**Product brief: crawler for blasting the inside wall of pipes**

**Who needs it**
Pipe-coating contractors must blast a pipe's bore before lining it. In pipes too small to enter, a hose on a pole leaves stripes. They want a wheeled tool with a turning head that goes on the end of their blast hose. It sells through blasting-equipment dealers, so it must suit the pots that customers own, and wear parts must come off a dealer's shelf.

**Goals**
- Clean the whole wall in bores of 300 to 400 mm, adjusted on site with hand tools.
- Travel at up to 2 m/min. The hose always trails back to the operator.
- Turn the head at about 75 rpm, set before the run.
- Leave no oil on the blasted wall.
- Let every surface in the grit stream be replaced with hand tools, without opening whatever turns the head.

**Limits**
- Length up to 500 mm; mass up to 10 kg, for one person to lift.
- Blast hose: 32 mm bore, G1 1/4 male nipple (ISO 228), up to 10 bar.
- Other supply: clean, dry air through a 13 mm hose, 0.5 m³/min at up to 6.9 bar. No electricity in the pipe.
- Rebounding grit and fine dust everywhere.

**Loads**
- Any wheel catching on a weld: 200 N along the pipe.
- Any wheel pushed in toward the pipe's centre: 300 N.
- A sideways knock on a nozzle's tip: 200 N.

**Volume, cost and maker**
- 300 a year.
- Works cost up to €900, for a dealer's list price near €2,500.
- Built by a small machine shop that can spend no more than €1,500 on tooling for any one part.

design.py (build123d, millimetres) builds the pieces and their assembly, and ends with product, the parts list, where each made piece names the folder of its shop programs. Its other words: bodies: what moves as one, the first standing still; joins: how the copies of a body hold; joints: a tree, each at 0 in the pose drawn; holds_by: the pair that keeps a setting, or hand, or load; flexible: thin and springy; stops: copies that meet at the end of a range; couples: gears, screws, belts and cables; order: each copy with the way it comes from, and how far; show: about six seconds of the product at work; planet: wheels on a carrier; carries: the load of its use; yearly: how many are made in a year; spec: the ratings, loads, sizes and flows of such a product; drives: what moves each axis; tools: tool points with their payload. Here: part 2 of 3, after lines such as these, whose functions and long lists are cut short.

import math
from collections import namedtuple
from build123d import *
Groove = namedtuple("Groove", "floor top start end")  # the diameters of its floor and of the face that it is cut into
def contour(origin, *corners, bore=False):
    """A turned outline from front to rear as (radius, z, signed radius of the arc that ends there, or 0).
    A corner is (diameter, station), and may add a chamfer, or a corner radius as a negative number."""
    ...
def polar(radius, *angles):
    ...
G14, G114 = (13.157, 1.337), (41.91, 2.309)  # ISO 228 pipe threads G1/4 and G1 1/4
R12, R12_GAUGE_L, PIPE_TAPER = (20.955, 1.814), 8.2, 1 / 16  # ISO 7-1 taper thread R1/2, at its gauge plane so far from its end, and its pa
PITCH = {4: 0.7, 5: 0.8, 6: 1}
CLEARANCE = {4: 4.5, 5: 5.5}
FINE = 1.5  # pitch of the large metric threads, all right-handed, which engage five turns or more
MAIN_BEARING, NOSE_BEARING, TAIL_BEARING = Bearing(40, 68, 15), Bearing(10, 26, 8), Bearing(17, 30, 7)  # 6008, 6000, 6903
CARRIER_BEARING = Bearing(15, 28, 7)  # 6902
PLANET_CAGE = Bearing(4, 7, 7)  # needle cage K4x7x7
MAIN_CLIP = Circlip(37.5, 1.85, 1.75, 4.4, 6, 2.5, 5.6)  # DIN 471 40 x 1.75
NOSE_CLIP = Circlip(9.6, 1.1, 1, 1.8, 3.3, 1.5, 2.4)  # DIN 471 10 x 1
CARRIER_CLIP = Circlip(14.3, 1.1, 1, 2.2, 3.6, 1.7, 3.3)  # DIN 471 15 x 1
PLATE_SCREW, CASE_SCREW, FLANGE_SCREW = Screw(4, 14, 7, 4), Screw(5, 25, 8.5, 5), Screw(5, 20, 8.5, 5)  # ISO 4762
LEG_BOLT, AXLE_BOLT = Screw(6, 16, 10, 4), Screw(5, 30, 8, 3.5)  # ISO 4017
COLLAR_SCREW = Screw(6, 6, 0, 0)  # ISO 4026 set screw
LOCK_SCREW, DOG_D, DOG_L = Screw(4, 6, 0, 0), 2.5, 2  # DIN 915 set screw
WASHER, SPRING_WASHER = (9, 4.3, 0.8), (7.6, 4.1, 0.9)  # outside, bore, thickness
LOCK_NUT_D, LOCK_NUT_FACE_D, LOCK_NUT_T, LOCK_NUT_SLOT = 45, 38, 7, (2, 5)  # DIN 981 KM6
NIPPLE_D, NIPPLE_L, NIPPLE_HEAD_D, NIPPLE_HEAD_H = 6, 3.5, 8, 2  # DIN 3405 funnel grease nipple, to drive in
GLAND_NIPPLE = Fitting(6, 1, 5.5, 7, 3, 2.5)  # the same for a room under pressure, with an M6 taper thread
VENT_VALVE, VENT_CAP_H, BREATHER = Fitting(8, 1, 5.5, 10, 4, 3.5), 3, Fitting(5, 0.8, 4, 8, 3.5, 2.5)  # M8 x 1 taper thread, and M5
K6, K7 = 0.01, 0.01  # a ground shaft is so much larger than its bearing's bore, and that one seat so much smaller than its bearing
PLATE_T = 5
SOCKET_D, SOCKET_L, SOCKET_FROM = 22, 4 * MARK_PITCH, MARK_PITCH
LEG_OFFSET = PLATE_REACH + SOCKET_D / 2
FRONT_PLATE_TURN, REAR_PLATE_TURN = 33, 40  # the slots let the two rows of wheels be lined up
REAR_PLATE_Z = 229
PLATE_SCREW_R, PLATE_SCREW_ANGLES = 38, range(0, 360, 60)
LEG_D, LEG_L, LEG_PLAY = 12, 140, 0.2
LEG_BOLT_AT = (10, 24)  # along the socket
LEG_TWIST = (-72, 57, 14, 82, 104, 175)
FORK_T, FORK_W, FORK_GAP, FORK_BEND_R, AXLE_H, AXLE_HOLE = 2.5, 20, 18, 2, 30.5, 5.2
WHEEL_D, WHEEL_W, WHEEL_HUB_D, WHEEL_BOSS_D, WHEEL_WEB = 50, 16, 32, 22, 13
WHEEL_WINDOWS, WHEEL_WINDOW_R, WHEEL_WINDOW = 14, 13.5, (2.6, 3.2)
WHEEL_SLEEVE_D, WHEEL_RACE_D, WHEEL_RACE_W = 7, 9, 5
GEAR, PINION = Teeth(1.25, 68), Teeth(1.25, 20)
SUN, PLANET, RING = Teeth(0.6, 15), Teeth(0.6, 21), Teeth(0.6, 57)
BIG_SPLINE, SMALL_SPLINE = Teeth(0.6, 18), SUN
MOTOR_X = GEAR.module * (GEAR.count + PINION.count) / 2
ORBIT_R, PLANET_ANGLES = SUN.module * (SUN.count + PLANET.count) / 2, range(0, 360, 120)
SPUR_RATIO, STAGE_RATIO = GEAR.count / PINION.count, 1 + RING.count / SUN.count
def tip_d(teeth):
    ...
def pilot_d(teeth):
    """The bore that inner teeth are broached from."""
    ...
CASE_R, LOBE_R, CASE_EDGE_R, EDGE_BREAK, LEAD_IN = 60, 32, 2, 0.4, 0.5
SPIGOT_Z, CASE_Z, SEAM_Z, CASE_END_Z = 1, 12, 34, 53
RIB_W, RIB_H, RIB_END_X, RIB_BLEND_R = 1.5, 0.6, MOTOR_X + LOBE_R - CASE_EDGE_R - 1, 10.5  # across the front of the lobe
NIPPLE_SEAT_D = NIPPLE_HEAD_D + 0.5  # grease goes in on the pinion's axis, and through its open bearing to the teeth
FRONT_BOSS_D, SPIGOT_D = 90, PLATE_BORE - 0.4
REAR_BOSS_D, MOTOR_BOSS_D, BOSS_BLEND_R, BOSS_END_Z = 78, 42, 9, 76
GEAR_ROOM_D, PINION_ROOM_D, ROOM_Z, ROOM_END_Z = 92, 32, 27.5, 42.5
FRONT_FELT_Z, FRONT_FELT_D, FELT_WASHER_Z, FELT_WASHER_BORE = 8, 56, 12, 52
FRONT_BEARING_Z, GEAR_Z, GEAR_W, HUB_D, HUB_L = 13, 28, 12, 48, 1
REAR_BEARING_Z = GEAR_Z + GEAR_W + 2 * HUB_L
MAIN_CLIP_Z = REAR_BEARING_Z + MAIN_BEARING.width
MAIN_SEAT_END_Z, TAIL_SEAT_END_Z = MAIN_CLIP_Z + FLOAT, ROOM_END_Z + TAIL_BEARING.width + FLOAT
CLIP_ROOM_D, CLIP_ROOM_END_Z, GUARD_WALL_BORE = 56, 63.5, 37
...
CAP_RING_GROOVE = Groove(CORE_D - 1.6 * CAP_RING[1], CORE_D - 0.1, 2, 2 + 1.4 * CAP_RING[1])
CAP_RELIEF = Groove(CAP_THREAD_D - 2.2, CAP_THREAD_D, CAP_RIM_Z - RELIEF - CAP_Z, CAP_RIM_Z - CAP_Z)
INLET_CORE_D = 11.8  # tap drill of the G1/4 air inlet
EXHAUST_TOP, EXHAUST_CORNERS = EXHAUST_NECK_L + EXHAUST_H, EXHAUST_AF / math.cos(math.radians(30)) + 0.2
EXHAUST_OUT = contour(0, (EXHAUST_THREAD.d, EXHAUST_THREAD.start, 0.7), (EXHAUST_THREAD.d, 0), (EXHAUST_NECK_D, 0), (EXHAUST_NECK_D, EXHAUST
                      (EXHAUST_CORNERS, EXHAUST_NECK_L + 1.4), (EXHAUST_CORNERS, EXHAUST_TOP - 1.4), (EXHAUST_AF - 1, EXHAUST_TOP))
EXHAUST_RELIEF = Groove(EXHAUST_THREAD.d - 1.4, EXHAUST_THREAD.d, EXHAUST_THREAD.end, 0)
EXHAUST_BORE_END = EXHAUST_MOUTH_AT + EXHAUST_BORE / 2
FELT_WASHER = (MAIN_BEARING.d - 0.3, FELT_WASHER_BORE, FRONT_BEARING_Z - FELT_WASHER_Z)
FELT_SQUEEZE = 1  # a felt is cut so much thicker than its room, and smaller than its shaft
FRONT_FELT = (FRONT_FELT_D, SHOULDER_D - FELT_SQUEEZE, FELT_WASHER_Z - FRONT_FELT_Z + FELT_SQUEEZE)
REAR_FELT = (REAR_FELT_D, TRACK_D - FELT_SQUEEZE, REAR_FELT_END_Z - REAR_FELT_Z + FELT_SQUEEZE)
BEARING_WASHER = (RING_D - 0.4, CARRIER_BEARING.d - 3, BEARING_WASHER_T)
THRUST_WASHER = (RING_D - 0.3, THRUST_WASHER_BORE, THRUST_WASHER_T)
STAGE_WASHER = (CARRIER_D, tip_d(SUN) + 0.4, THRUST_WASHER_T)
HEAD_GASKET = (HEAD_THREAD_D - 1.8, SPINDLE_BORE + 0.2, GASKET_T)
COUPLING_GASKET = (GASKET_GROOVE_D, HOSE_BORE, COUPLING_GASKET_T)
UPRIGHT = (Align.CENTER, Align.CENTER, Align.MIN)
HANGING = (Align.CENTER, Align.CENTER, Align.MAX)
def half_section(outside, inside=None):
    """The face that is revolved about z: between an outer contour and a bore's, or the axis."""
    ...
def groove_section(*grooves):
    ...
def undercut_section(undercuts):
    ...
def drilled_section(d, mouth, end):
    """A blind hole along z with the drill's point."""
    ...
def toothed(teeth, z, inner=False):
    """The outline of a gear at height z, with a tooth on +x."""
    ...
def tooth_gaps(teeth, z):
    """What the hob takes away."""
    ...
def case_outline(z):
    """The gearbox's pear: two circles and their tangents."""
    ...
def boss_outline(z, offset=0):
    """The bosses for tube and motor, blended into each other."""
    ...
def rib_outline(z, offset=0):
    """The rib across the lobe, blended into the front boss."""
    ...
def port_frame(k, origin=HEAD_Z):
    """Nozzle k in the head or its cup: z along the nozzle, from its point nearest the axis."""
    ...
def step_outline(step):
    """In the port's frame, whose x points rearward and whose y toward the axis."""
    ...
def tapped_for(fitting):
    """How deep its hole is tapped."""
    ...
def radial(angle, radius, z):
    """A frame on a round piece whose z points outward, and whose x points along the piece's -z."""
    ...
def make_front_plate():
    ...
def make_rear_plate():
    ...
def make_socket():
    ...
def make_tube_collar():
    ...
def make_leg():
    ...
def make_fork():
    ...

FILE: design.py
def make_wheel():
    with BuildPart() as wheel:
        Cylinder(WHEEL_D / 2, WHEEL_W)
        with BuildSketch(Plane.XZ):
            with Locations((WHEEL_D / 2 - WHEEL_W / 2, 0)):
                Circle(WHEEL_W / 2)  # the round tread
                Rectangle(WHEEL_D / 2 - WHEEL_W / 2, WHEEL_W, align=(Align.MAX, Align.CENTER))
        revolve(axis=Axis.Z, mode=Mode.INTERSECT)
        faces = [(-WHEEL_W / 2, -WHEEL_WEB / 2), (WHEEL_WEB / 2, WHEEL_W / 2)]
        revolve(groove_section(*(Groove(WHEEL_BOSS_D, WHEEL_HUB_D, *span) for span in faces)), Axis.Z, mode=Mode.SUBTRACT)
        with BuildSketch():
            with PolarLocations(WHEEL_WINDOW_R, WHEEL_WINDOWS):
                RectangleRounded(*WHEEL_WINDOW, 0.8)
            Circle(WHEEL_SLEEVE_D / 2 + 0.2)
        extrude(amount=WHEEL_W, both=True, mode=Mode.SUBTRACT)
        with Locations((0, 0, -WHEEL_W / 2), (0, 0, WHEEL_W / 2)):
            Cylinder(WHEEL_RACE_D / 2 + 0.05, 2 * WHEEL_RACE_W + 0.2, mode=Mode.SUBTRACT)
    return wheel.part


def make_wheel_sleeve():
    """The inner rings of the wheel's two bearings with their spacer, which the axle bolt clamps."""
    with BuildPart() as sleeve:
        Cylinder(WHEEL_RACE_D / 2, FORK_GAP)
        waist = WHEEL_W / 2 - WHEEL_RACE_W
        revolve(groove_section(Groove(WHEEL_SLEEVE_D, WHEEL_RACE_D, -waist, waist)), Axis.Z, mode=Mode.SUBTRACT)
        Hole(AXLE_HOLE / 2)
    return sleeve.part


# Gearbox; both halves have their origin on the seam

VENTS = [radial(angle, REAR_BOSS_D / 2, VENT_Z - SEAM_Z) for angle in VENT_ANGLES]
BLEED, BLEED_DEPTH = radial(0, MOTOR_X + MOTOR_BOSS_D / 2, BLEED_Z - SEAM_Z), MOTOR_BOSS_D / 4


def make_gearbox_front():
    with BuildPart() as half:
        extrude(case_outline(0), CASE_Z - SEAM_Z)
        fillet(half.faces().sort_by(Axis.Z)[0].edges(), CASE_EDGE_R)
        for d, z in ((FRONT_BOSS_D, PLATE_T), (SPIGOT_D, SPIGOT_Z)):
            Cylinder(d / 2, SEAM_Z - z, align=HANGING)
            chamfer(half.faces().sort_by(Axis.Z)[0].outer_wire().edges(), EDGE_BREAK)
        extrude(rib_outline(CASE_Z - SEAM_Z), -RIB_H)
        for d, z in ((GEAR_ROOM_D, ROOM_Z), (MAIN_BEARING.d - K7, FELT_WASHER_Z), (FRONT_FELT_D, FRONT_FELT_Z), (SHOULDER_BORE, 0)):
            Hole(d / 2, SEAM_Z - z)
        with Locations((MOTOR_X, 0)):
            for d, z in ((PINION_ROOM_D, ROOM_Z), (NOSE_BEARING.d, NOSE_BEARING_Z), (NOSE_ROOM_D, NOSE_ROOM_Z)):
                Hole(d / 2, SEAM_Z - z)
        for x, bearing in ((0, MAIN_BEARING), (MOTOR_X, NOSE_BEARING)):
            with Locations((x, 0, ROOM_Z - SEAM_Z)):
                Cone(bearing.d / 2 - LEAD_IN, bearing.d / 2 + LEAD_IN, 2 * LEAD_IN, align=HANGING, mode=Mode.SUBTRACT)
        with Locations([(x, 0) for x in DOWEL_X]):
            Hole(DOWEL_PRESS_D / 2, DOWEL_DEPTH)
        with Locations(polar(CASE_SCREW_R, *CASE_SCREW_ANGLES)):
            Hole(CASE_SCREW.d / 2, TAP_DEPTH[CASE_SCREW])
            Hole((CASE_SCREW.d - PITCH[CASE_SCREW.d]) / 2, TAP_DEPTH[CASE_SCREW] + TAP_ROOM)
        with Locations(Pos(0, 0, PLATE_T - SEAM_Z) * Rot(180, 0, 0)), Locations(polar(PLATE_SCREW_R, *PLATE_SCREW_ANGLES)):
            Hole(PLATE_SCREW.d / 2, TAP_DEPTH[PLATE_SCREW])
            Hole((PLATE_SCREW.d - PITCH[PLATE_SCREW.d]) / 2, TAP_DEPTH[PLATE_SCREW] + TAP_ROOM)
        with Locations(Pos(MOTOR_X, 0, CASE_Z - RIB_H - SEAM_Z) * Rot(180, 0, 0)):
            CounterBoreHole(NIPPLE_D / 2, NIPPLE_SEAT_D / 2, RIB_H)
    return half.part


def make_gearbox_back():
    with BuildPart() as half:
        extrude(case_outline(0), CASE_END_Z - SEAM_Z)
        chamfer(half.edges().group_by(Axis.Z)[0] + half.edges().group_by(Axis.Z)[-1], EDGE_BREAK)
        extrude(boss_outline(0), BOSS_END_Z - SEAM_Z)
        inward = {0: ((GEAR_ROOM_D, ROOM_END_Z), (MAIN_BEARING.d, MAIN_SEAT_END_Z), (CLIP_ROOM_D, CLIP_ROOM_END_Z), (GUARD_WALL_BORE, BOSS_END_Z)),
                  MOTOR_X: ((PINION_ROOM_D, ROOM_END_Z), (TAIL_BEARING.d, TAIL_SEAT_END_Z), (TAIL_LIP_D, BOSS_END_Z))}
        for (x, steps), bearing in zip(inward.items(), (MAIN_BEARING, TAIL_BEARING)):
            with Locations((x, 0)):
                for d, z in steps:
                    Cylinder(d / 2, z - SEAM_Z, align=UPRIGHT, mode=Mode.SUBTRACT)
            with Locations((x, 0, ROOM_END_Z - SEAM_Z)):
                Cone(bearing.d / 2 + LEAD_IN, bearing.d / 2 - LEAD_IN, 2 * LEAD_IN, align=UPRIGHT, mode=Mode.SUBTRACT)
        with Locations([(x, 0) for x in DOWEL_X]):
            Cylinder(DOWEL_SLIP_D / 2, DOWEL_DEPTH, align=UPRIGHT, mode=Mode.SUBTRACT)
        with Locations((0, 0, CASE_END_Z - SEAM_Z)), Locations(polar(CASE_SCREW_R, *CASE_SCREW_ANGLES)):
            CounterBoreHole(CLEARANCE[CASE_SCREW.d] / 2, COUNTERBORE_D / 2, COUNTERBORE)
        with Locations((0, 0, BOSS_END_Z - SEAM_Z)):
            for d, z in ((FLANGE_SEAT_D, DRAIN_END_Z), (DRAIN_D, DRAIN_Z), (GUARD_SEAL.d, GUARD_SEAL_Z)):
                Hole(d / 2, BOSS_END_Z - z)
            with Locations(polar(FLANGE_SCREW_R, *FLANGE_SCREW_ANGLES)):
                Hole(FLANGE_SCREW.d / 2, TAP_DEPTH[FLANGE_SCREW])
                Hole((FLANGE_SCREW.d - PITCH[FLANGE_SCREW.d]) / 2, TAP_DEPTH[FLANGE_SCREW] + TAP_ROOM)
            with Locations((MOTOR_X, 0)):
                Hole(MOTOR_THREAD_D / 2, BOSS_END_Z - MOTOR_THREAD_Z)
                Hole((MOTOR_THREAD_D - FINE) / 2, BOSS_END_Z - MOTOR_HOLE_Z)
        for d, z in ((FLANGE_SEAT_D, BOSS_END_Z), (GUARD_SEAL.d, DRAIN_Z)):
            with Locations((0, 0, z - SEAM_Z)):
                Cone(d / 2 - LEAD_IN, d / 2 + LEAD_IN, 2 * LEAD_IN, align=HANGING, mode=Mode.SUBTRACT)
        with Locations(VENTS):
            CounterBoreHole(VENT_VALVE.bore / 2, VENT_VALVE.d / 2, tapped_for(VENT_VALVE), VENT_DEPTH)
            Hole((VENT_VALVE.d - VENT_VALVE.pitch) / 2, tapped_for(VENT_VALVE) + TAP_ROOM)
        with Locations(BLEED):
            Hole(BREATHER.d / 2, BLEED_DEPTH)
    return half.part


def make_spindle():
    with BuildPart() as spindle:
        revolve(half_section(SPINDLE_OUT, SPINDLE_IN), Axis.Z)
        revolve(groove_section(SPINDLE_RELIEF, SPINDLE_CLIP_GROOVE, SPINDLE_RING_GROOVE), Axis.Z, mode=Mode.SUBTRACT)
        revolve(undercut_section(SPINDLE_UNDERCUTS), Axis.Z, mode=Mode.SUBTRACT)
        with BuildSketch(Plane(radial(0, MAIN_BEARING.bore / 2 - KEY_IN_SHAFT, KEY_Z - SPINDLE_Z))):
            SlotOverall(KEY_L, KEY_W)
        extrude(amount=KEY_W, mode=Mode.SUBTRACT)
        with BuildSketch(Plane(radial(0, SHOULDER_D / 2 - SPANNER_DEPTH, SHOULDER_Z - SPINDLE_Z))):
            RectangleRounded(2 * SPANNER_L, SPANNER_W, SPANNER_R)
        extrude(amount=SPANNER_DEPTH, mode=Mode.SUBTRACT)
        with Locations([radial(angle, NECK_AF / 2, NECK_FLAT_END_Z - SPINDLE_Z) for angle in NECK_FLAT_ANGLES]):
            Box(NECK_FLAT_END_Z - HEAD_END_Z, NECK_D, NECK_D, align=(Align.MIN, Align.CENTER, Align.MIN), mode=Mode.SUBTRACT)
        with Locations((0, 0, DRIVE_Z - SPINDLE_Z)):
            Box(DRIVE_AF + DRIVE_PLAY, SHOULDER_D, SPINDLE_END_Z - DRIVE_Z, align=UPRIGHT, mode=Mode.SUBTRACT)
    return spindle.part


def make_wear_sleeve():
    with BuildPart() as sleeve:
        revolve(half_section(SLEEVE_OUT, SLEEVE_IN), Axis.Z)
        with BuildSketch(Plane.XZ):
            with Locations([(side * (DRIVE_AF + TRACK_D) / 2, DRIVE_Z - SLEEVE_Z) for side in (-1, 1)]):
                RectangleRounded(TRACK_D, 2 * DRIVE_FLAT_L, DRIVE_FLAT_R)
        extrude(amount=TRACK_D / 2, both=True, mode=Mode.SUBTRACT)
    return sleeve.part


def make_gear():
    with BuildPart() as gear:
        revolve(half_section(GEAR_OUT, GEAR_IN), Axis.Z)
        extrude(tooth_gaps(GEAR, HUB_L), GEAR_W, mode=Mode.SUBTRACT)
        Box(MAIN_BEARING.bore / 2 + KEY_IN_HUB, KEY_W, GEAR_W + 2 * HUB_L, align=(Align.MIN, Align.CENTER, Align.MIN), mode=Mode.SUBTRACT)
    return gear.part


def make_pinion():
    length = PINION_END_Z - PINION_Z
    with BuildPart() as pinion:
        revolve(half_section(PINION_OUT), Axis.Z)
        revolve(groove_section(PINION_CLIP_GROOVE), Axis.Z, mode=Mode.SUBTRACT)
        revolve(half_section(contour(0, *((PINION_CHIP_GROOVE.floor, z, -CHIP_ROOM_R) for z in (PINION_CHIP_GROOVE.start, PINION_CHIP_GROOVE.end)))), Axis.Z, mode=Mode.SUBTRACT)
        revolve(undercut_section(PINION_UNDERCUTS), Axis.Z, mode=Mode.SUBTRACT)
        extrude(tooth_gaps(PINION, PINION_TEETH_Z - PINION_Z), PINION_TEETH_END_Z - PINION_TEETH_Z, mode=Mode.SUBTRACT)
        revolve(drilled_section(pilot_d(BIG_SPLINE), length, length - SOCKET_DEPTH - CHIP_ROOM), Axis.Z, mode=Mode.SUBTRACT)
        extrude(toothed(BIG_SPLINE, length, inner=True), -SOCKET_DEPTH, mode=Mode.SUBTRACT)
    return pinion.part


# Blast path

GLAND_WAY = radial(GLAND_NIPPLE_ANGLE, FLANGE_D / 2, GLAND_WASHER_Z + GLAND_WASHER_T / 2 - FLANGE_Z)


def make_tube_flange():
    with BuildPart() as flange:
        revolve(half_section(FLANGE_OUT, FLANGE_IN), Axis.Z)
        revolve(groove_section(FLANGE_RELIEF), Axis.Z, mode=Mode.SUBTRACT)
        with Locations(polar(FLANGE_SCREW_R, *FLANGE_SCREW_ANGLES)):
            Hole(CLEARANCE[FLANGE_SCREW.d] / 2)
        with Locations((MOTOR_X, 0)):
            Hole(SCALLOP_D / 2)
        with BuildSketch(Plane.XY.offset(REAR_FELT_END_Z - FLANGE_Z)):
            SlotOverall(EAR_SLOT_L, EAR_SLOT_W)
        extrude(amount=DUST_SEAT_Z - REAR_FELT_END_Z, mode=Mode.SUBTRACT)
        with Locations(GLAND_WAY):
            CounterBoreHole(GLAND_NIPPLE.bore / 2, GLAND_NIPPLE.d / 2, tapped_for(GLAND_NIPPLE), GLAND_WAY_DEPTH)
            Hole((GLAND_NIPPLE.d - GLAND_NIPPLE.pitch) / 2, tapped_for(GLAND_NIPPLE) + TAP_ROOM)
    return flange.part


def make_abrasive_tube():
    with BuildPart() as tube:
        revolve(half_section(TUBE_OUT, TUBE_IN), Axis.Z)
        with Locations([radial(angle, TUBE_AF / 2, TUBE_FLAT_Z - TUBE_Z) for angle in (0, 180)]):
            Box(TUBE_FLAT_L, TUBE_D, TUBE_D, align=UPRIGHT, mode=Mode.SUBTRACT)
    return tube.part


def make_tube_liner():
    with BuildPart() as liner:
        revolve(half_section(LINER_OUT, LINER_IN), Axis.Z)
        revolve(groove_section(LINER_RING_GROOVE), Axis.Z, mode=Mode.SUBTRACT)
    return liner.part


def make_hose_coupling():
    with BuildPart() as coupling:
        revolve(half_section(COUPLING_OUT, COUPLING_IN), Axis.Z)
        revolve(groove_section(*COUPLING_RELIEFS), Axis.Z, mode=Mode.SUBTRACT)
        with Locations([radial(angle, COUPLING_AF / 2, COUPLING_FLAT_AT) for angle in (0, 180)]):
            Box(COUPLING_FLAT_L, COUPLING_D, COUPLING_D, align=UPRIGHT, mode=Mode.SUBTRACT)
    return coupling.part

def make_head():
    with BuildPart() as head:
        revolve(half_section(HEAD_OUT), Axis.Z)
        revolve(half_section(HEAD_IN), Axis.Z, mode=Mode.SUBTRACT)
        revolve(groove_section(HEAD_RELIEF), Axis.Z, mode=Mode.SUBTRACT)
        with BuildSketch(*[Plane(port_frame(k) * Pos(0, STEP_SIDE, STEP_AT) * Rot(0, -90, 0)) for k in range(2)]):
            RectangleRounded(HEAD_D, HEAD_D, STEP_R, align=(Align.MIN, Align.MAX))
        extrude(amount=HEAD_D / 2, both=True, mode=Mode.SUBTRACT)
        for d, at in ((R12[0], PORT_THREAD_AT), (PORT_CORE_D, PORT_CORE_AT)):
            with Locations([port_frame(k) * Pos(0, 0, at) for k in range(2)]):
                Cylinder(d / 2, HEAD_D, align=UPRIGHT, mode=Mode.SUBTRACT)
    return head.part


def make_wear_cup():
    length = HEAD_SEAT_Z - CUP_Z
    with BuildPart() as cup:
        revolve(half_section(CUP_OUT), Axis.Z)
        revolve(drilled_section(POCKET_D, length, POCKET_END_Z - CUP_Z), Axis.Z, mode=Mode.SUBTRACT)
        revolve(half_section(CUP_IN), Axis.Z, mode=Mode.SUBTRACT)
        for step in (JACKET_ROOM, CARBIDE_ROOM, CUP_WAY):
            with BuildPart(mode=Mode.PRIVATE) as pocket:
                extrude(step_outline(step), CUP_D)
                fillet(pocket.edges().group_by(Axis.Z)[0], CUP_CORNER_R)
            with Locations([port_frame(k, CUP_Z) * Pos(0, 0, step.floor) for k in range(2)]):
                add(pocket.part, mode=Mode.SUBTRACT)
    return cup.part


def make_nozzle():
    with BuildPart() as nozzle:
        revolve(half_section(NOZZLE_OUT, NOZZLE_IN), Axis.Z)
        with Locations([radial(angle, NOZZLE_AF / 2, NOZZLE_L) for angle in (90, 270)]):
            Box(2 * NOZZLE_FLAT_L, NOZZLE_AF, NOZZLE_AF, align=UPRIGHT, mode=Mode.SUBTRACT)
    return nozzle.part


def make_nozzle_insert():
    outside = contour(0, (INSERT_D - 0.1, 0), (INSERT_D - 0.1, INSERT_L, 0.4))
    venturi = contour(0, (ENTRY_D, 0), (THROAT_D, THROAT_AT[0]), (THROAT_D, THROAT_AT[1]), (EXIT_D, INSERT_L), bore=True)
    with BuildPart() as insert:
        revolve(half_section(outside, venturi), Axis.Z)
    return insert.part


# Reducer


def make_spline_shaft():
    with BuildPart() as shaft:
        revolve(half_section(SPLINE_SHAFT_OUT), Axis.Z)
        extrude(tooth_gaps(BIG_SPLINE, 0), SPLINE_SHAFT_L / 2, mode=Mode.SUBTRACT)
        extrude(tooth_gaps(SMALL_SPLINE, SPLINE_SHAFT_L), -SPLINE_SHAFT_L / 2, mode=Mode.SUBTRACT)
    return shaft.part


def make_guide_collar():
    """Its bevel leads the spline shaft into the carrier when the motor is screwed on."""
    with BuildPart() as collar:
        revolve(half_section(GUIDE_OUT, GUIDE_IN), Axis.Z)
    return collar.part


def make_output_carrier():
    with BuildPart() as carrier:
        revolve(half_section(CARRIER_OUT), Axis.Z)
        revolve(groove_section(CARRIER_CLIP_GROOVE, CARRIER_CHIP_GROOVE), Axis.Z, mode=Mode.SUBTRACT)
        revolve(undercut_section([CARRIER_UNDERCUT]), Axis.Z, mode=Mode.SUBTRACT)
        revolve(drilled_section(pilot_d(SMALL_SPLINE), 0, SOCKET_DEPTH + CHIP_ROOM), Axis.Z, mode=Mode.SUBTRACT)
        extrude(toothed(SMALL_SPLINE, 0, inner=True), SOCKET_DEPTH, mode=Mode.SUBTRACT)
        Hole(SUN_PILOT_D / 2)
        with Locations(polar(ORBIT_R, *PLANET_ANGLES)):
            Hole(PIN_HOLE / 2)
    return carrier.part


def make_input_carrier():
    with BuildPart() as carrier:
        revolve(half_section(DISC_OUT), Axis.Z)
        Hole(pilot_d(SUN) / 2)
        extrude(toothed(SUN, 0, inner=True), CARRIER_T, mode=Mode.SUBTRACT)
        with Locations(polar(ORBIT_R, *PLANET_ANGLES)):
            Hole(PIN_HOLE / 2)
    return carrier.part


def make_sun_gear():
    with BuildPart() as sun:
        revolve(half_section(SUN_OUT), Axis.Z)
        extrude(tooth_gaps(SUN, SUN_TEETH_Z - SUN_Z), SUN_END_Z - SUN_TEETH_Z, mode=Mode.SUBTRACT)
    return sun.part


def make_planet():
    with BuildPart() as planet:
        revolve(half_section(PLANET_OUT, PLANET_IN), Axis.Z)
        extrude(tooth_gaps(PLANET, 0), PLANET_W, mode=Mode.SUBTRACT)
    return planet.part


def make_ring_gear():
    with BuildPart() as ring:
        revolve(half_section(RING_OUT, RING_IN), Axis.Z)
        extrude(toothed(RING, 0, inner=True), RING_L, mode=Mode.SUBTRACT)
        with Locations([radial(angle, RING_D / 2, LOCK_SCREW_Z - RING_Z) for angle in (LOCK_SCREW_ANGLE, GREASE_ANGLE)]):
            Hole(DOG_HOLE_D / 2, RING_D / 4)
    return ring.part


# Motor


def make_motor_collar():
    with BuildPart() as collar:
        revolve(half_section(MOTOR_COLLAR_OUT, MOTOR_COLLAR_IN), Axis.Z)
        revolve(groove_section(MOTOR_COLLAR_RELIEF), Axis.Z, mode=Mode.SUBTRACT)
        with BuildSketch(Plane.XY.offset(MOTOR_NECK_Z - MOTOR_COLLAR_Z)):
            Circle(MOTOR_COLLAR_D / 2)
            RegularPolygon(MOTOR_NECK_AF / 2, 6, major_radius=False, mode=Mode.SUBTRACT)
        extrude(amount=MOTOR_NECK_END_Z - MOTOR_NECK_Z, mode=Mode.SUBTRACT)
        for angle, d in ((LOCK_SCREW_ANGLE, LOCK_SCREW.d), (GREASE_ANGLE, NIPPLE_D)):
            with Locations(radial(angle, MOTOR_COLLAR_D / 2, LOCK_SCREW_Z - MOTOR_COLLAR_Z)):
                Hole(d / 2, MOTOR_COLLAR_D / 2)
    return collar.part


def make_motor_housing():
    """The exhaust port lies on +x."""
    with BuildPart() as housing:
        revolve(half_section(HOUSING_OUT, HOUSING_IN), Axis.Z)
        revolve(groove_section(*HOUSING_RELIEFS), Axis.Z, mode=Mode.SUBTRACT)
        with Locations(radial(0, HOUSING_D / 2, EXHAUST_Z - HOUSING_Z)):
            CounterBoreHole(EXHAUST_THREAD.d / 2, EXHAUST_SEAT_D / 2, HOUSING_D / 2 - EXHAUST_SEAT_R, HOUSING_D / 2)
        with Locations([radial(angle, HOUSING_AF / 2, HOUSING_FLAT_Z - HOUSING_Z) for angle in (90, 270)]):
            Box(HOUSING_FLAT_L, HOUSING_D, HOUSING_D, align=UPRIGHT, mode=Mode.SUBTRACT)
        with Locations((-INDEX_PIN_R, 0, CORE_Z - HOUSING_Z)):
            Cylinder(INDEX_HOLE_D / 2, CORE_Z - HOUSING_Z, align=HANGING, mode=Mode.SUBTRACT)
    return housing.part


def make_motor_cap():
    with BuildPart() as cap:
        revolve(half_section(CAP_OUT), Axis.Z)
        revolve(groove_section(CAP_RING_GROOVE, CAP_RELIEF), Axis.Z, mode=Mode.SUBTRACT)
        Cylinder(PLENUM_D / 2, PLENUM_DEPTH, align=UPRIGHT, mode=Mode.SUBTRACT)
        with Locations((0, 0, CAP_END_Z - CAP_Z)):
            CounterBoreHole(INLET_CORE_D / 2, G14[0] / 2, INLET_DEPTH)
            with PolarLocations(CAP_HOLE_R, 2):
                Hole(CAP_HOLE_D / 2, CAP_HOLE_DEPTH)  # for a pin spanner
    return cap.part


def make_exhaust_cap():
    """Its mouth lies on +y."""
    with BuildPart() as cap:
        with BuildSketch(Plane.XY.offset(EXHAUST_THREAD.start)):
            RegularPolygon(EXHAUST_AF / 2, 6, major_radius=False)
        extrude(amount=EXHAUST_TOP - EXHAUST_THREAD.start)
        revolve(half_section(EXHAUST_OUT), Axis.Z, mode=Mode.INTERSECT)
        revolve(groove_section(EXHAUST_RELIEF), Axis.Z, mode=Mode.SUBTRACT)
        revolve(drilled_section(EXHAUST_BORE, EXHAUST_THREAD.start, EXHAUST_BORE_END), Axis.Z, mode=Mode.SUBTRACT)
        with Locations(radial(90, EXHAUST_AF / 2, EXHAUST_MOUTH_AT)):
            CounterBoreHole(EXHAUST_CROSS_D / 2, SILENCER_D / 2, SILENCER_DEPTH, EXHAUST_AF / 2)
    return cap.part


def make_motor_cylinder():
    """The bore lies off centre toward the exhaust on +x; air enters along a channel in the thick wall."""
    with BuildPart() as cylinder:
        with BuildSketch():
            Circle(CORE_D / 2 - 0.02)
            with Locations((ECCENTRIC, 0)):
                Circle(CYLINDER_BORE / 2, mode=Mode.SUBTRACT)
            with Locations(polar(CHANNEL_R, CHANNEL_ANGLE)):
                Circle(CHANNEL_D / 2, mode=Mode.SUBTRACT)
            with Locations((-INDEX_PIN_R, 0)):
                Circle(INDEX_PIN_D / 2, mode=Mode.SUBTRACT)
        extrude(amount=CYLINDER_L)
        with BuildSketch(Plane(radial(0, 0, CYLINDER_L / 2))):
            with GridLocations(4.5, 0, 2, 1):
                SlotOverall(9, 3, rotation=90)
        extrude(amount=CORE_D, mode=Mode.SUBTRACT)
    return cylinder.part


def make_motor_front_plate():
    with BuildPart() as plate:
        Cylinder(CORE_D / 2 - 0.02, END_PLATE_T, align=UPRIGHT)
        chamfer(plate.edges().sort_by(Axis.Z)[0], 0.6)
        Cylinder(ROTOR_FRONT.d / 2, ROTOR_FRONT.width, align=UPRIGHT, mode=Mode.SUBTRACT)
        Cylinder(race_d(ROTOR_FRONT) / 2 + 1, ROTOR_FRONT.width + 0.5, align=UPRIGHT, mode=Mode.SUBTRACT)
        Hole(ROTOR_FRONT.bore / 2 + 0.05)
        with Locations((-INDEX_PIN_R, 0, END_PLATE_T / 2)):
            Cylinder(INDEX_PIN_D / 2, END_PLATE_T + 2 * INDEX_PIN_L)  # keeps the ports in line
    return plate.part


def make_motor_rear_plate():
    with BuildPart() as plate:
        Cylinder(CORE_D / 2 - 0.02, END_PLATE_T, align=UPRIGHT)
        with Locations((0, 0, END_PLATE_T)):
            CounterBoreHole(ROTOR_REAR.bore / 2 + 0.05, ROTOR_REAR.d / 2, ROTOR_REAR.width)
            Hole(race_d(ROTOR_REAR) / 2 + 1, ROTOR_REAR.width + 0.5)
            with Locations(polar(INLET_R, CHANNEL_ANGLE)):
                Hole(CHANNEL_D / 2, 0.8 * END_PLATE_T)
        with Locations(polar(CHANNEL_R, CHANNEL_ANGLE)):
            Cylinder(CHANNEL_D / 2, 0.8 * END_PLATE_T, align=UPRIGHT, mode=Mode.SUBTRACT)
        with Locations((-INDEX_PIN_R, 0)):
            Cylinder(INDEX_PIN_D / 2, INDEX_PIN_L, align=HANGING)
    return plate.part


def vane_outline(play):
    """A vane or its slot in the plane y = 0: straight where it runs on the cylinder, curved below."""
    top = CYLINDER_BORE / 2 - ECCENTRIC - 0.1
    ends = [(top - VANE_H[0] - play, z) for z in (0.05 - play, CYLINDER_L - 0.05 + play)]
    with BuildSketch(Plane.XZ) as outline:
        with BuildLine():
            ThreePointArc(ends[0], (top - VANE_H[1] - play, CYLINDER_L / 2), ends[1])
            Polyline(ends[1], (top + 10 * play, ends[1][1]), (top + 10 * play, ends[0][1]), ends[0])
        make_face()
    return outline.sketch


def make_motor_rotor():
    """Its origin is the cylinder's; its nose is the sun of the first stage."""
    nose, drum_d = SUN_END_Z + 0.3 - CORE_Z - END_PLATE_T, CYLINDER_BORE - 2 * ECCENTRIC - 0.1
    shaft = contour(0, (tip_d(SUN), nose, 0.3), (tip_d(SUN), -END_PLATE_T), (ROTOR_FRONT.bore + K6, -END_PLATE_T, 0.3), (ROTOR_FRONT.bore + K6, 0.05), (drum_d, 0.05),
                    (drum_d, CYLINDER_L - 0.05), (ROTOR_REAR.bore + K6, CYLINDER_L - 0.05), (ROTOR_REAR.bore + K6, CYLINDER_L + END_PLATE_T, 0.3))
    with BuildPart() as rotor:
        revolve(half_section(shaft), Axis.Z)
        extrude(tooth_gaps(SUN, nose), PLANET_W + 2, mode=Mode.SUBTRACT)
        for angle in VANE_ANGLES:
            extrude(Rot(0, 0, angle) * vane_outline(0.05), VANE_T / 2 + 0.04, both=True, mode=Mode.SUBTRACT)
    return rotor.part


def make_motor_vane():
    with BuildPart() as vane:
        extrude(vane_outline(0), VANE_T / 2, both=True)
    return vane.part


def make_silencer():
    with BuildPart() as disc:
        with BuildSketch():
            Circle(SILENCER_D / 2 + 0.045)  # presses into its seat
            with GridLocations(1.4, 1.4, 6, 6) as meshes:
                spots = [spot for spot in meshes.local_locations if spot.position.length < EXHAUST_CROSS_D / 2 - 0.6]
            with Locations(spots):
                Circle(0.6, mode=Mode.SUBTRACT)
        extrude(amount=SILENCER_T)
    return disc.part


def make_air_filter():
    with BuildPart() as body:
        with BuildSketch():
            RegularPolygon(FILTER_AF / 2, 6, major_radius=False)
        extrude(amount=FILTER_L)
        Cylinder(G14[0] / 2, FITTING_THREAD_L, align=HANGING)
        with Locations((0, 0, FILTER_L)):
            CounterBoreHole(FITTING_BORE / 2, G14[0] / 2, FITTING_THREAD_L + 2)
    return body.part


def make_valve_body():
    """Its bonnet lies on +x; the needle's packing is left out"""
    with BuildPart() as body:
        with BuildSketch():
            RegularPolygon(VALVE_AF / 2, 6, major_radius=False, rotation=30)
        extrude(amount=VALVE_L)
        Cylinder(G14[0] / 2, FITTING_THREAD_L, align=HANGING)
        with Locations(radial(0, 0, VALVE_AT)):
            Cylinder(BONNET_D / 2, BONNET_R, align=UPRIGHT)
        with Locations(radial(0, BONNET_R, VALVE_AT)):
            Hole(NEEDLE_D / 2, BONNET_R + NEEDLE_D / 2)
        with Locations((0, 0, VALVE_L)):
            CounterBoreHole(VALVE_BORE / 2, G14[0] / 2, FITTING_THREAD_L + 2)
    return body.part


def make_valve_needle():
    """Its origin is its tip."""
    length = BONNET_R + NEEDLE_D / 2 + 1
    with BuildPart() as needle:
        Cylinder(NEEDLE_D / 2, length, align=UPRIGHT)
        with Locations((0, 0, length)):
            Cylinder(KNOB_D / 2, KNOB_H, align=UPRIGHT)
        chamfer(needle.edges().sort_by(Axis.Z)[-1], 0.6)
    return needle.part


def make_hose_swivel():
    barb = TAIL_L / 4
    with BuildPart() as tail:
        with BuildSketch():
            RegularPolygon(TAIL_AF / 2, 6, major_radius=False)
        extrude(amount=TAIL_HEX_L)
        Cylinder(G14[0] / 2, FITTING_THREAD_L, align=HANGING)
        Cylinder(TAIL_D / 2, TAIL_HEX_L + barb, align=UPRIGHT)
        with Locations([(0, 0, TAIL_HEX_L + k * barb) for k in (1, 2, 3)]):
            Cone(TAIL_D / 2 + 0.7, TAIL_D / 2 - 0.3, barb, align=UPRIGHT)
        Hole(FITTING_BORE / 2)
    return tail.part


# Flat rings


def flat_ring(outside, bore, thickness):
    with BuildPart() as ring:
        with BuildSketch():
            Circle(outside / 2)
            Circle(bore / 2, mode=Mode.SUBTRACT)
        extrude(amount=thickness)
    return ring.part


def make_felt_washer():
    return flat_ring(*FELT_WASHER)


def make_front_felt():
    return flat_ring(*FRONT_FELT)


def make_rear_felt():
    return flat_ring(*REAR_FELT)


def make_thrust_washer():
    return flat_ring(*THRUST_WASHER)


def make_stage_washer():
    return flat_ring(*STAGE_WASHER)


def make_bearing_washer():
    return flat_ring(*BEARING_WASHER)


def make_gland_washer():
    """Its teeth are narrower than the grease way, so that none can shut it."""
    with BuildPart() as washer:
        with BuildSketch():
            Circle(GLAND_ROOT_D / 2)
            with PolarLocations(GLAND_ROOT_D / 2, GLAND_TEETH):
                RectangleRounded(LIP_SEAL.d - 0.3 - GLAND_ROOT_D, GLAND_TOOTH_W, 0.6)
            Circle((TRACK_D + 1) / 2, mode=Mode.SUBTRACT)
        extrude(amount=GLAND_WASHER_T)
    return washer.part


def eared_ring(bore, thickness):
    """It slides in the dust washer's room."""
    with BuildPart() as ring:
        with BuildSketch():
            Circle((DUST_ROOM_D - DUST_PLAY) / 2)
            SlotOverall(EAR_SLOT_L - DUST_PLAY, EAR_SLOT_W - DUST_PLAY)
            Circle(bore / 2, mode=Mode.SUBTRACT)
        extrude(amount=thickness)
    return ring.part


def make_dust_washer():
    with BuildPart() as washer:
        add(eared_ring(LINER_NOSE_D - 0.5, DUST_WASHER_T))
        with BuildSketch():
            SlotOverall(BELL_D, PURGE_NOTCH_W, rotation=90)
        extrude(amount=DUST_WASHER_T, mode=Mode.SUBTRACT)
    return washer.part


def make_spring_plate():
    return eared_ring(LINER_NOSE_D + 1, SPRING_PLATE_T)


def make_head_gasket():
    return flat_ring(*HEAD_GASKET)


def make_coupling_gasket():
    return flat_ring(*COUPLING_GASKET)


# Standard parts


def race_d(bearing):
    return bearing.bore + 0.32 * (bearing.d - bearing.bore)


def make_inner_ring(bearing):
    with BuildPart() as ring:
        revolve(half_section(contour(0, (race_d(bearing), 0), (race_d(bearing), bearing.width)), contour(0, (bearing.bore, 0, 0.3), (bearing.bore, bearing.width, 0.3), bore=True)), Axis.Z)
    return ring.part


def make_outer_ring(bearing):
    """With its balls and seals."""
    bore = race_d(bearing) + 0.4
    with BuildPart() as ring:
        revolve(half_section(contour(0, (bearing.d, 0, 0.3), (bearing.d, bearing.width, 0.3)), contour(0, (bore, 0), (bore, bearing.width))), Axis.Z)
    return ring.part


def make_circlip(clip):
    inner, across = clip.groove / 2, clip.gap / 2 + clip.hole
    with BuildPart() as ring:
        with BuildSketch():
            with Locations((0, 0.2 * clip.back)):
                Circle(inner + 0.8 * clip.back)
            Rectangle(clip.gap + 4 * clip.hole, inner + clip.lug, align=(Align.CENTER, Align.MAX))
            Circle(inner + clip.lug, mode=Mode.INTERSECT)
            Circle(inner, mode=Mode.SUBTRACT)
            Rectangle(clip.gap, inner + 2 * clip.lug, align=(Align.CENTER, Align.MAX), mode=Mode.SUBTRACT)
            down = math.sqrt((inner + clip.lug - clip.hole) ** 2 - across**2)
            with Locations((-across, -down), (across, -down)):
                Circle(clip.hole / 2, mode=Mode.SUBTRACT)
        extrude(amount=clip.thick)
    return ring.part


def make_lip_seal(size):
    """Its open side faces the pressure, at +z."""
    shell = [(0.93, 0), (1, 0.1), (1, 0.9), (0.93, 1), (0.76, 1), (0.72, 0.95), (0.72, 0.28)]
    lip = [(0.3, 0.28), (0.25, 0.42), (0.3, 0.56), (0.42, 0.6), (0.42, 0.8), (0.3, 0.95), (0.23, 0.95), (0, 0.72), (0.2, 0.28), (0.22, 0)]
    r, room = size.bore / 2, (size.d - size.bore) / 2
    with BuildPart() as seal:
        with BuildSketch(Plane.XZ):
            Polygon(*[(r + a * room, b * size.width) for a, b in shell], *[(r + a * size.width, b * size.width) for a, b in lip], align=None)
        revolve(axis=Axis.Z)
    return seal.part


def make_needle_cage():
    """With its needles, as one ring that lies against the planet's bore."""
    return flat_ring(PLANET_BORE, PLANET_BORE - (PLANET_CAGE.d - PLANET_CAGE.bore), PLANET_CAGE.width)


def make_dust_spring():
    """At its fitted height."""
    outside, bore, strip = DUST_SPRING
    rise = (DUST_SPRING_H - strip) / 2
    rims = [Edge.make_spline([(*polar(d / 2, a)[0], rise + rise * math.cos(math.radians(DUST_SPRING_WAVES * a))) for a in range(0, 360, 10)], periodic=True) for d in (bore, outside)]
    with BuildPart() as spring:
        extrude(Face.make_surface_from_curves(*rims), strip, dir=(0, 0, 1))
    return spring.part


def make_lock_nut():
    outside = contour(0, (LOCK_NUT_FACE_D, 0), (LOCK_NUT_D, 1.5), (LOCK_NUT_D, LOCK_NUT_T, 0.4))
    with BuildPart() as nut:
        revolve(half_section(outside), Axis.Z)
        Hole(MOTOR_THREAD_D / 2)
        with PolarLocations(LOCK_NUT_D / 2, 4):
            Box(2 * LOCK_NUT_SLOT[0], LOCK_NUT_SLOT[1], LOCK_NUT_T, align=UPRIGHT, mode=Mode.SUBTRACT)
    return nut.part


def make_grease_nipple():
    """Shut by its ball."""
    outside = contour(0, (NIPPLE_D + 0.06, -NIPPLE_L, 0.4), (NIPPLE_D + 0.06, 0), (NIPPLE_HEAD_D, 0), (NIPPLE_HEAD_D, NIPPLE_HEAD_H, 0.4))
    with BuildPart() as nipple:
        revolve(half_section(outside), Axis.Z)
        Cone(1, NIPPLE_D / 2, NIPPLE_HEAD_H, align=UPRIGHT, mode=Mode.SUBTRACT)
    return nipple.part


def fitting_body(fitting):
    """Thread, hexagon and the blind way through the thread; what shuts the way is not drawn"""
    with BuildPart() as body:
        Cylinder(fitting.d / 2, fitting.length, align=HANGING)
        chamfer(body.edges().sort_by(Axis.Z)[0], 0.5)
        add(hexagon(fitting.across_flats, fitting.hexagon_h))
        Cylinder(fitting.bore / 2, fitting.length, align=HANGING, mode=Mode.SUBTRACT)
    return body.part


def make_gland_nipple():
    """Shut by its ball."""
    with BuildPart() as nipple:
        add(fitting_body(GLAND_NIPPLE))
        with Locations((0, 0, GLAND_NIPPLE.hexagon_h)):
            Cone(1, GLAND_NIPPLE.d / 2 - 0.5, NIPPLE_HEAD_H, align=HANGING, mode=Mode.SUBTRACT)
    return nipple.part


def make_vent_valve():
    """Shut by its sprung cap."""
    with BuildPart() as valve:
        add(fitting_body(VENT_VALVE))
        with Locations((0, 0, VENT_VALVE.hexagon_h)):
            Cylinder(VENT_VALVE.d / 2, VENT_CAP_H, align=UPRIGHT)
        chamfer(valve.edges().sort_by(Axis.Z)[-1], 0.6)
    return valve.part


def make_breather():
    """Its sintered disc lies in the hexagon's face."""
    with BuildPart() as breather:
        add(fitting_body(BREATHER))
        with Locations((0, 0, BREATHER.hexagon_h)):
            Hole(BREATHER.d / 2 + 0.5, 0.3)
    return breather.part


def make_o_ring(bore, cord):
    with BuildPart() as ring:
        Torus((bore + cord) / 2, cord / 2)
    return ring.part


def make_key():
    with BuildPart() as key:
        with BuildSketch():
            SlotOverall(KEY_L, KEY_W)
        extrude(amount=KEY_W)
        chamfer(key.edges().group_by(Axis.Z)[0] + key.edges().group_by(Axis.Z)[-1], 0.3)
    return key.part


def make_dowel(d, length):
    with BuildPart() as pin:
        revolve(half_section(contour(0, (d, 0, 0.3), (d, length, 0.3))), Axis.Z)
    return pin.part


def make_socket_screw(screw):
    """A cap screw, or a set screw if it has no head."""
    with BuildPart() as part:
        Cylinder(screw.d / 2, screw.length, align=HANGING)
        chamfer(part.edges().sort_by(Axis.Z)[0], 0.5)
        if screw.head:
            Cylinder(screw.head / 2, screw.head_h, align=UPRIGHT)
            chamfer(part.edges().sort_by(Axis.Z)[-1], 0.4)
        with BuildSketch(Plane.XY.offset(screw.head_h)):
            RegularPolygon((screw.d - 1 if screw.head else screw.d / 2) / 2, 6, major_radius=False)
        extrude(amount=-0.5 * screw.d if screw.head else -0.4 * screw.length, mode=Mode.SUBTRACT)
    return part.part


def make_lock_screw():
    with BuildPart() as screw:
        add(make_socket_screw(LOCK_SCREW._replace(length=LOCK_SCREW.length - DOG_L)))
        with Locations((0, 0, -LOCK_SCREW.length)):
            Cylinder(DOG_D / 2, DOG_L, align=UPRIGHT)
        chamfer(screw.edges().sort_by(Axis.Z)[0], 0.2)
    return screw.part


def hexagon(across_flats, height):
    with BuildPart() as blank:
        with BuildSketch():
            RegularPolygon(across_flats / 2, 6, major_radius=False)
        extrude(amount=height)
        revolve(half_section(contour(0, (across_flats, 0), (1.2 * across_flats, 0.5), (1.2 * across_flats, height - 0.5), (0.95 * across_flats, height))), Axis.Z, mode=Mode.INTERSECT)
    return blank.part


def make_hex_bolt(screw):
    with BuildPart() as bolt:
        Cylinder(screw.d / 2, screw.length, align=HANGING)
        chamfer(bolt.edges().sort_by(Axis.Z)[0], 0.5)
        add(hexagon(screw.head, screw.head_h))
    return bolt.part


def make_axle_nut():
    with BuildPart() as nut:
        add(hexagon(AXLE_BOLT.head, 4.7))
        with Locations((0, 0, 4.7)):
            Cone(3.75, 3.2, 1.5, align=UPRIGHT)
        Hole(AXLE_BOLT.d / 2)
    return nut.part

def make_spring_washer():
    with BuildPart() as washer:
        add(flat_ring(*SPRING_WASHER))
        with Locations(Location((SPRING_WASHER[0] / 2, 0, SPRING_WASHER[2] / 2), (30, 0, 0))):
            Box(SPRING_WASHER[0] / 2, 0.3, 4 * SPRING_WASHER[2], mode=Mode.SUBTRACT)
    return washer.part


# Where the pieces stand

LEGS = range(6)  # three at the front, three at the rear


def socket_frame(k):
    """In the tool's frame: z along leg k from its tail, x away from the axis, y forward."""
    turn, along, z = (FRONT_PLATE_TURN, SOCKET_FROM, 0) if k < 3 else (REAR_PLATE_TURN, -SOCKET_FROM - SOCKET_L, REAR_PLATE_Z)
    return Rot(0, 0, turn + 120 * k) * Pos(LEG_OFFSET, along, z + PLATE_T / 2) * Rot(-90, 0, 0)


def wheel_frame(k):
    """In the tool's frame: z along the axle, toward its nut."""
    return socket_frame(k) * Rot(0, 0, LEG_TWIST[k]) * Pos(0, 0, LEG_L + AXLE_H) * Rot(0, 90, 0)


def standing():
    rims = [(Plane(wheel_frame(1)), (WHEEL_D - WHEEL_W) / 2, WHEEL_W / 2),  # a circle, its radius, and the rounding about it
            (Plane(wheel_frame(2)).offset(AXLE_BOLT.length - FORK_GAP / 2 - FORK_T), AXLE_BOLT.d / 2 - 0.5, 0),
            (Plane(wheel_frame(4)), (WHEEL_D - WHEEL_W) / 2, WHEEL_W / 2)]
    up = Vector(0, 1, 0)
    for _ in range(6):
        a, b, c = (rim.origin - (up - rim.z_dir * up.dot(rim.z_dir)).normalized() * radius - up * rounding for rim, radius, rounding in rims)
        up = (c - a).cross(b - a).normalized()
    return Plane(up * a.dot(up), x_dir=Vector(0, 0, 1).cross(up), z_dir=up).location.inverse()


TOOL = standing()
SPINDLE_TURN = 13.5 * 360 / GEAR.count  # a gap of the gear faces the pinion


def on_axis(z, turn=0):
    return TOOL * Pos(0, 0, z) * Rot(0, 0, turn)


def on_motor(z, turn=0):
    return TOOL * Pos(MOTOR_X, 0, z) * Rot(0, 0, turn)


def on_circle(centre, radius, angles):
    return [centre * Pos(x, y) for x, y in polar(radius, *angles)]


def point(place):
    return [round(v, 4) for v in place.position]


def way(place, sign=1):
    return [round(sign * v, 6) for v in place.z_axis.direction]


FLIP = Rot(180, 0, 0)
SOCKETS = [TOOL * socket_frame(k) for k in LEGS]
WHEELS = [TOOL * wheel_frame(k) for k in LEGS]
LEG_BOLTS = [socket * radial(-90, LEG_D / 2 + LEG_BOLT.length, z) for socket in SOCKETS for z in LEG_BOLT_AT]
PLATE_SCREWS = [place * FLIP for place in on_circle(on_axis(0), PLATE_SCREW_R, PLATE_SCREW_ANGLES)]
COLLAR_SCREWS = [on_axis(COLLAR_Z) * radial(angle, TUBE_D / 2 + COLLAR_SCREW.length, COLLAR_SCREW_AT) for angle in COLLAR_SCREW_ANGLES]
PORTS = [on_axis(HEAD_Z, HEAD_TURN) * port_frame(k) for k in range(2)]
PLANETS = [place * Rot(0, 0, angle) for z in CARRIER_DISC_Z for place, angle in zip(on_circle(on_motor(z + CARRIER_T + PLANET_FLOAT), ORBIT_R, PLANET_ANGLES), PLANET_ANGLES)]
KEY = on_axis(0, SPINDLE_TURN) * radial(0, MAIN_BEARING.bore / 2 - KEY_IN_SHAFT, KEY_Z)
LOCK = on_motor(0) * radial(LOCK_SCREW_ANGLE, RING_D / 2 - DOG_L + LOCK_SCREW.length, LOCK_SCREW_Z)
EXHAUST = on_motor(0) * radial(EXHAUST_ANGLE, EXHAUST_SEAT_R, EXHAUST_Z) * Rot(0, 0, EXHAUST_MOUTH_TURN)
SILENCER = EXHAUST * radial(90, EXHAUST_AF / 2 - SILENCER_DEPTH, EXHAUST_MOUTH_AT)
NIPPLES = [on_motor(CASE_Z) * FLIP, on_motor(0) * radial(GREASE_ANGLE, MOTOR_COLLAR_D / 2, LOCK_SCREW_Z)]
VENT_VALVES = [on_axis(SEAM_Z) * vent * Rot(0, 0, 30) for vent in VENTS]
CYLINDER_Z, VALVE_Z = CORE_Z + END_PLATE_T, CAP_END_Z + FILTER_L
NEEDLE = on_motor(VALVE_Z) * radial(VALVE_ANGLE, NEEDLE_LIFT - NEEDLE_D / 2, VALVE_AT)

if __name__ == "__main__":
    socket, leg, fork, wheel, sleeve = make_socket(), make_leg(), make_fork(), make_wheel(), make_wheel_sleeve()
    leg_bolt, axle_bolt, axle_nut = make_hex_bolt(LEG_BOLT), make_hex_bolt(AXLE_BOLT), make_axle_nut()
    plate_screw, case_screw, flange_screw, collar_screw = map(make_socket_screw, (PLATE_SCREW, CASE_SCREW, FLANGE_SCREW, COLLAR_SCREW))
    washer, spring_washer, dowel, pin = flat_ring(*WASHER), make_spring_washer(), make_dowel(DOWEL_D, DOWEL_L), make_dowel(PIN_D + PIN_OVERSIZE, PIN_L)
    nozzle, insert, planet, cage, vane, nipple = make_nozzle(), make_nozzle_insert(), make_planet(), make_needle_cage(), make_motor_vane(), make_grease_nipple()
    vent_valve, spring_plate = make_vent_valve(), make_spring_plate()
    main_inner, main_outer = make_inner_ring(MAIN_BEARING), make_outer_ring(MAIN_BEARING)
    carrier_inner, carrier_outer = make_inner_ring(CARRIER_BEARING), make_outer_ring(CARRIER_BEARING)
    main_bearings = [on_axis(z) for z in (FRONT_BEARING_Z, REAR_BEARING_Z)]
    carrier_bearings = [on_motor(CARRIER_BEARING_Z + k * CARRIER_BEARING.width) for k in range(2)]
    assembly = Compound(children=[
        on_axis(SEAM_Z) * make_gearbox_front(),  # Gearbox front-1
        on_axis(SEAM_Z) * make_gearbox_back(),  # Gearbox back-1
        *[on_axis(SEAM_Z - DOWEL_L / 2) * Pos(x, 0) * dowel for x in DOWEL_X],  # Dowel
        *[place * case_screw for place in on_circle(on_axis(CASE_END_Z - COUNTERBORE), CASE_SCREW_R, CASE_SCREW_ANGLES)],  # Case screw
        on_axis(FRONT_FELT_Z - FELT_SQUEEZE / 2) * make_front_felt(),  # Front felt-1
        on_axis(FELT_WASHER_Z) * make_felt_washer(),  # Felt washer-1
        on_axis(SPINDLE_Z, SPINDLE_TURN) * make_spindle(),  # Spindle-1
        on_axis(SPINDLE_Z + (SPINDLE_RING_GROOVE.start + SPINDLE_RING_GROOVE.end) / 2) * make_o_ring(*SLEEVE_RING),  # Sleeve O-ring-1
        on_axis(SLEEVE_Z, SPINDLE_TURN) * make_wear_sleeve(),  # Wear sleeve-1
        *[place * main_inner for place in main_bearings],  # Main bearing inner
        *[place * main_outer for place in main_bearings],  # Main bearing outer
        KEY * make_key(),  # Key-1
        on_axis(GEAR_Z, SPINDLE_TURN) * make_gear(),  # Gear-1
        on_axis(MAIN_CLIP_Z) * make_circlip(MAIN_CLIP),  # Spindle circlip-1
        on_motor(PINION_Z) * make_pinion(),  # Pinion-1
        on_motor(NOSE_BEARING_Z) * make_inner_ring(NOSE_BEARING),  # Nose bearing inner-1
        on_motor(NOSE_BEARING_Z) * make_outer_ring(NOSE_BEARING),  # Nose bearing outer-1
        on_motor(NOSE_BEARING_Z - NOSE_CLIP.thick) * make_circlip(NOSE_CLIP),  # Pinion circlip-1
        on_motor(ROOM_END_Z) * make_inner_ring(TAIL_BEARING),  # Tail bearing inner-1
        on_motor(ROOM_END_Z) * make_outer_ring(TAIL_BEARING),  # Tail bearing outer-1
        *[place * nipple for place in NIPPLES],  # Grease nipple
        *[place * vent_valve for place in VENT_VALVES],  # Vent valve
        on_axis(SEAM_Z) * BLEED * Rot(0, 0, 30) * make_breather(),  # Breather-1
        on_axis(GUARD_SEAL_Z) * make_lip_seal(GUARD_SEAL),  # Guard seal-1
        on_axis(LIP_SEAL_Z) * make_lip_seal(LIP_SEAL),  # Lip seal-1
        on_axis(GLAND_WASHER_Z) * make_gland_washer(),  # Gland washer-1
        on_axis(REAR_FELT_Z - FELT_SQUEEZE / 2) * make_rear_felt(),  # Rear felt-1
        on_axis(SLEEVE_END_Z) * make_dust_washer(),  # Dust washer-1
        *[on_axis(z - SPRING_PLATE_T) * spring_plate for z in (DUST_SPRING_Z, DUST_SEAT_Z)],  # Spring plate
        on_axis(DUST_SPRING_Z) * make_dust_spring(),  # Dust spring-1
        on_axis(FLANGE_Z) * make_tube_flange(),  # Tube flange-1
        on_axis(FLANGE_Z) * GLAND_WAY * Rot(0, 0, 30) * make_gland_nipple(),  # Gland nipple-1
        *[place * flange_screw for place in on_circle(on_axis(BOSS_END_Z + FLANGE_T), FLANGE_SCREW_R, FLANGE_SCREW_ANGLES)],  # Flange screw
        on_axis(FLANGE_Z + (FLANGE_RELIEF.start + FLANGE_RELIEF.end) / 2) * make_o_ring(*TUBE_RING),  # Tube O-ring-1
        on_axis(TUBE_Z) * make_abrasive_tube(),  # Abrasive tube-1
        on_axis(LINER_Z) * make_tube_liner(),  # Tube liner-1
        on_axis(LINER_Z + (LINER_RING_GROOVE.start + LINER_RING_GROOVE.end) / 2) * make_o_ring(*LINER_RING),  # Liner O-ring-1
        on_axis(LINER_END_Z + PIPE_RELIEF - COUPLING_GASKET_T) * make_coupling_gasket(),  # Coupling gasket-1
        on_axis(COUPLING_Z) * make_hose_coupling(),  # Hose coupling-1
        on_axis(HEAD_SEAT_Z) * make_head_gasket(),  # Head gasket-1
        on_axis(HEAD_Z, HEAD_TURN) * make_head(),  # Head-1
        on_axis(CUP_Z, HEAD_TURN) * make_wear_cup(),  # Wear cup-1
        *[port * Pos(0, 0, NOZZLE_AT) * Rot(0, 0, twist) * nozzle for port, twist in zip(PORTS, NOZZLE_TWIST)],  # Nozzle
        *[port * Pos(0, 0, INSERT_AT) * insert for port in PORTS],  # Nozzle insert
        on_motor(SPLINE_SHAFT_Z) * make_spline_shaft(),  # Spline shaft-1
        on_motor(BOSS_END_Z) * make_lock_nut(),  # Motor lock nut-1
        on_motor(MOTOR_COLLAR_Z) * make_motor_collar(),  # Motor collar-1
        on_motor(GUIDE_Z) * make_guide_collar(),  # Guide collar-1
        on_motor(CARRIER_Z) * make_output_carrier(),  # Output carrier-1
        *[place * carrier_inner for place in carrier_bearings],  # Carrier bearing inner
        *[place * carrier_outer for place in carrier_bearings],  # Carrier bearing outer
        on_motor(CARRIER_BEARING_Z - CARRIER_CLIP.thick) * make_circlip(CARRIER_CLIP),  # Carrier circlip-1
        on_motor(CARRIER_SEAT_END_Z) * make_bearing_washer(),  # Bearing washer-1
        on_motor(RING_Z) * make_ring_gear(),  # Ring gear-1
        LOCK * make_lock_screw(),  # Lock screw-1
        *[place * Pos(0, 0, PIN_SUNK - CARRIER_T - PLANET_FLOAT) * pin for place in PLANETS],  # Planet pin
        *[place * planet for place in PLANETS],  # Planet
        *[place * Pos(0, 0, (PLANET_W - PLANET_CAGE.width) / 2) * cage for place in PLANETS],  # Needle cage
        on_motor(CARRIER_DISC_Z[1] - THRUST_WASHER_T) * make_stage_washer(),  # Stage washer-1
        on_motor(SUN_Z) * make_sun_gear(),  # Sun gear-1
        on_motor(CARRIER_DISC_Z[1]) * make_input_carrier(),  # Input carrier-1
        on_motor(RING_END_Z) * make_thrust_washer(),  # Thrust washer-1
        on_motor(HOUSING_Z, EXHAUST_ANGLE) * make_motor_housing(),  # Motor housing-1
        on_motor(CORE_Z, EXHAUST_ANGLE) * make_motor_front_plate(),  # Motor front plate-1
        on_motor(CYLINDER_Z, EXHAUST_ANGLE) * make_motor_cylinder(),  # Motor cylinder-1
        on_motor(CYLINDER_Z + CYLINDER_L, EXHAUST_ANGLE) * make_motor_rear_plate(),  # Motor rear plate-1
        on_motor(CYLINDER_Z) * make_motor_rotor(),  # Motor rotor-1
        *[on_motor(CYLINDER_Z, angle) * vane for angle in VANE_ANGLES],  # Motor vane
        on_motor(CORE_Z) * make_inner_ring(ROTOR_FRONT),  # Rotor front inner-1
        on_motor(CORE_Z) * make_outer_ring(ROTOR_FRONT),  # Rotor front outer-1
        on_motor(CAP_Z - ROTOR_REAR.width) * make_inner_ring(ROTOR_REAR),  # Rotor rear inner-1
        on_motor(CAP_Z - ROTOR_REAR.width) * make_outer_ring(ROTOR_REAR),  # Rotor rear outer-1
        on_motor(CAP_Z + (CAP_RING_GROOVE.start + CAP_RING_GROOVE.end) / 2) * make_o_ring(*CAP_RING),  # Cap O-ring-1
        on_motor(CAP_Z) * make_motor_cap(),  # Motor cap-1
        EXHAUST * make_exhaust_cap(),  # Exhaust cap-1
        SILENCER * make_silencer(),  # Silencer-1
        on_motor(CAP_END_Z) * make_air_filter(),  # Air filter-1
        on_motor(VALVE_Z, VALVE_ANGLE) * make_valve_body(),  # Valve body-1
        NEEDLE * make_valve_needle(),  # Valve needle-1
        on_motor(VALVE_Z + VALVE_L) * make_hose_swivel(),  # Hose swivel-1
        on_axis(0, FRONT_PLATE_TURN) * make_front_plate(),  # Front plate-1
        *[place * washer for place in PLATE_SCREWS],  # Plate washer
        *[place * Pos(0, 0, WASHER[2]) * spring_washer for place in PLATE_SCREWS],  # Spring washer
        *[place * Pos(0, 0, WASHER[2] + SPRING_WASHER[2]) * plate_screw for place in PLATE_SCREWS],  # Plate screw
        on_axis(REAR_PLATE_Z, REAR_PLATE_TURN) * make_rear_plate(),  # Rear plate-1
        on_axis(COLLAR_Z) * make_tube_collar(),  # Tube collar-1
        *[place * collar_screw for place in COLLAR_SCREWS],  # Collar screw
        *[place * socket for place in SOCKETS],  # Socket
        *[place * leg_bolt for place in LEG_BOLTS],  # Leg bolt
        *[place * leg for place in SOCKETS],  # Leg
        *[place * Rot(0, 0, twist) * Pos(0, 0, LEG_L) * fork for place, twist in zip(SOCKETS, LEG_TWIST)],  # Fork
        *[place * wheel for place in WHEELS],  # Wheel
        *[place * sleeve for place in WHEELS],  # Wheel sleeve
        *[place * FLIP * Pos(0, 0, FORK_GAP / 2 + FORK_T) * axle_bolt for place in WHEELS],  # Axle bolt
        *[place * Pos(0, 0, FORK_GAP / 2 + FORK_T) * axle_nut for place in WHEELS],  # Axle nut
    ])


# The product

ZINC, CASE_BLUE, MOTOR_BLUE = "zinc steel", "#1d4a94 paint", "#16309c anodised aluminium"
S235, ALUMINIUM, ALLOY_STEEL, CASE_STEEL = "mild steel S235", "aluminium 6061-T6", "alloy steel 42CrMo4", "case-hardening steel 16MnCr5"
S355, FREE_STEEL, TOOL_STEEL, NYLON = "structural steel S355", "free-cutting steel 11SMnPb30", "tool steel O1", "PA6"
VANE_MOTOR = "vane air motor cartridge 32 x 56, self-lubricating vanes, clockwise seen on its shaft, 0.15 kW at 5900 rpm, 0.5 m3/min at 6.9 bar"
MOTOR_WATTS, MOTOR_RPM, EFFICIENCY = 150, 5900, 0.8
HEAD_RPM = MOTOR_RPM / SPUR_RATIO / STAGE_RATIO**2
HEAD_TORQUE = round(EFFICIENCY * MOTOR_WATTS / (HEAD_RPM * math.pi / 30))  # N m; a vane motor stalls at twice this
SKATE_WHEEL = "polyurethane wheel 50 x 16 with two sealed ball bearings, bore 5"
NEEDLE_VALVE = "in-line needle valve, R1/4 taper thread to G1/4, 4 mm seat, packed stem, 10 bar"
NEEDLE_SHUT, NEEDLE_OPEN = (360 * (lift - NEEDLE_LIFT) / NEEDLE_PITCH for lift in (0, NEEDLE_TRAVEL))
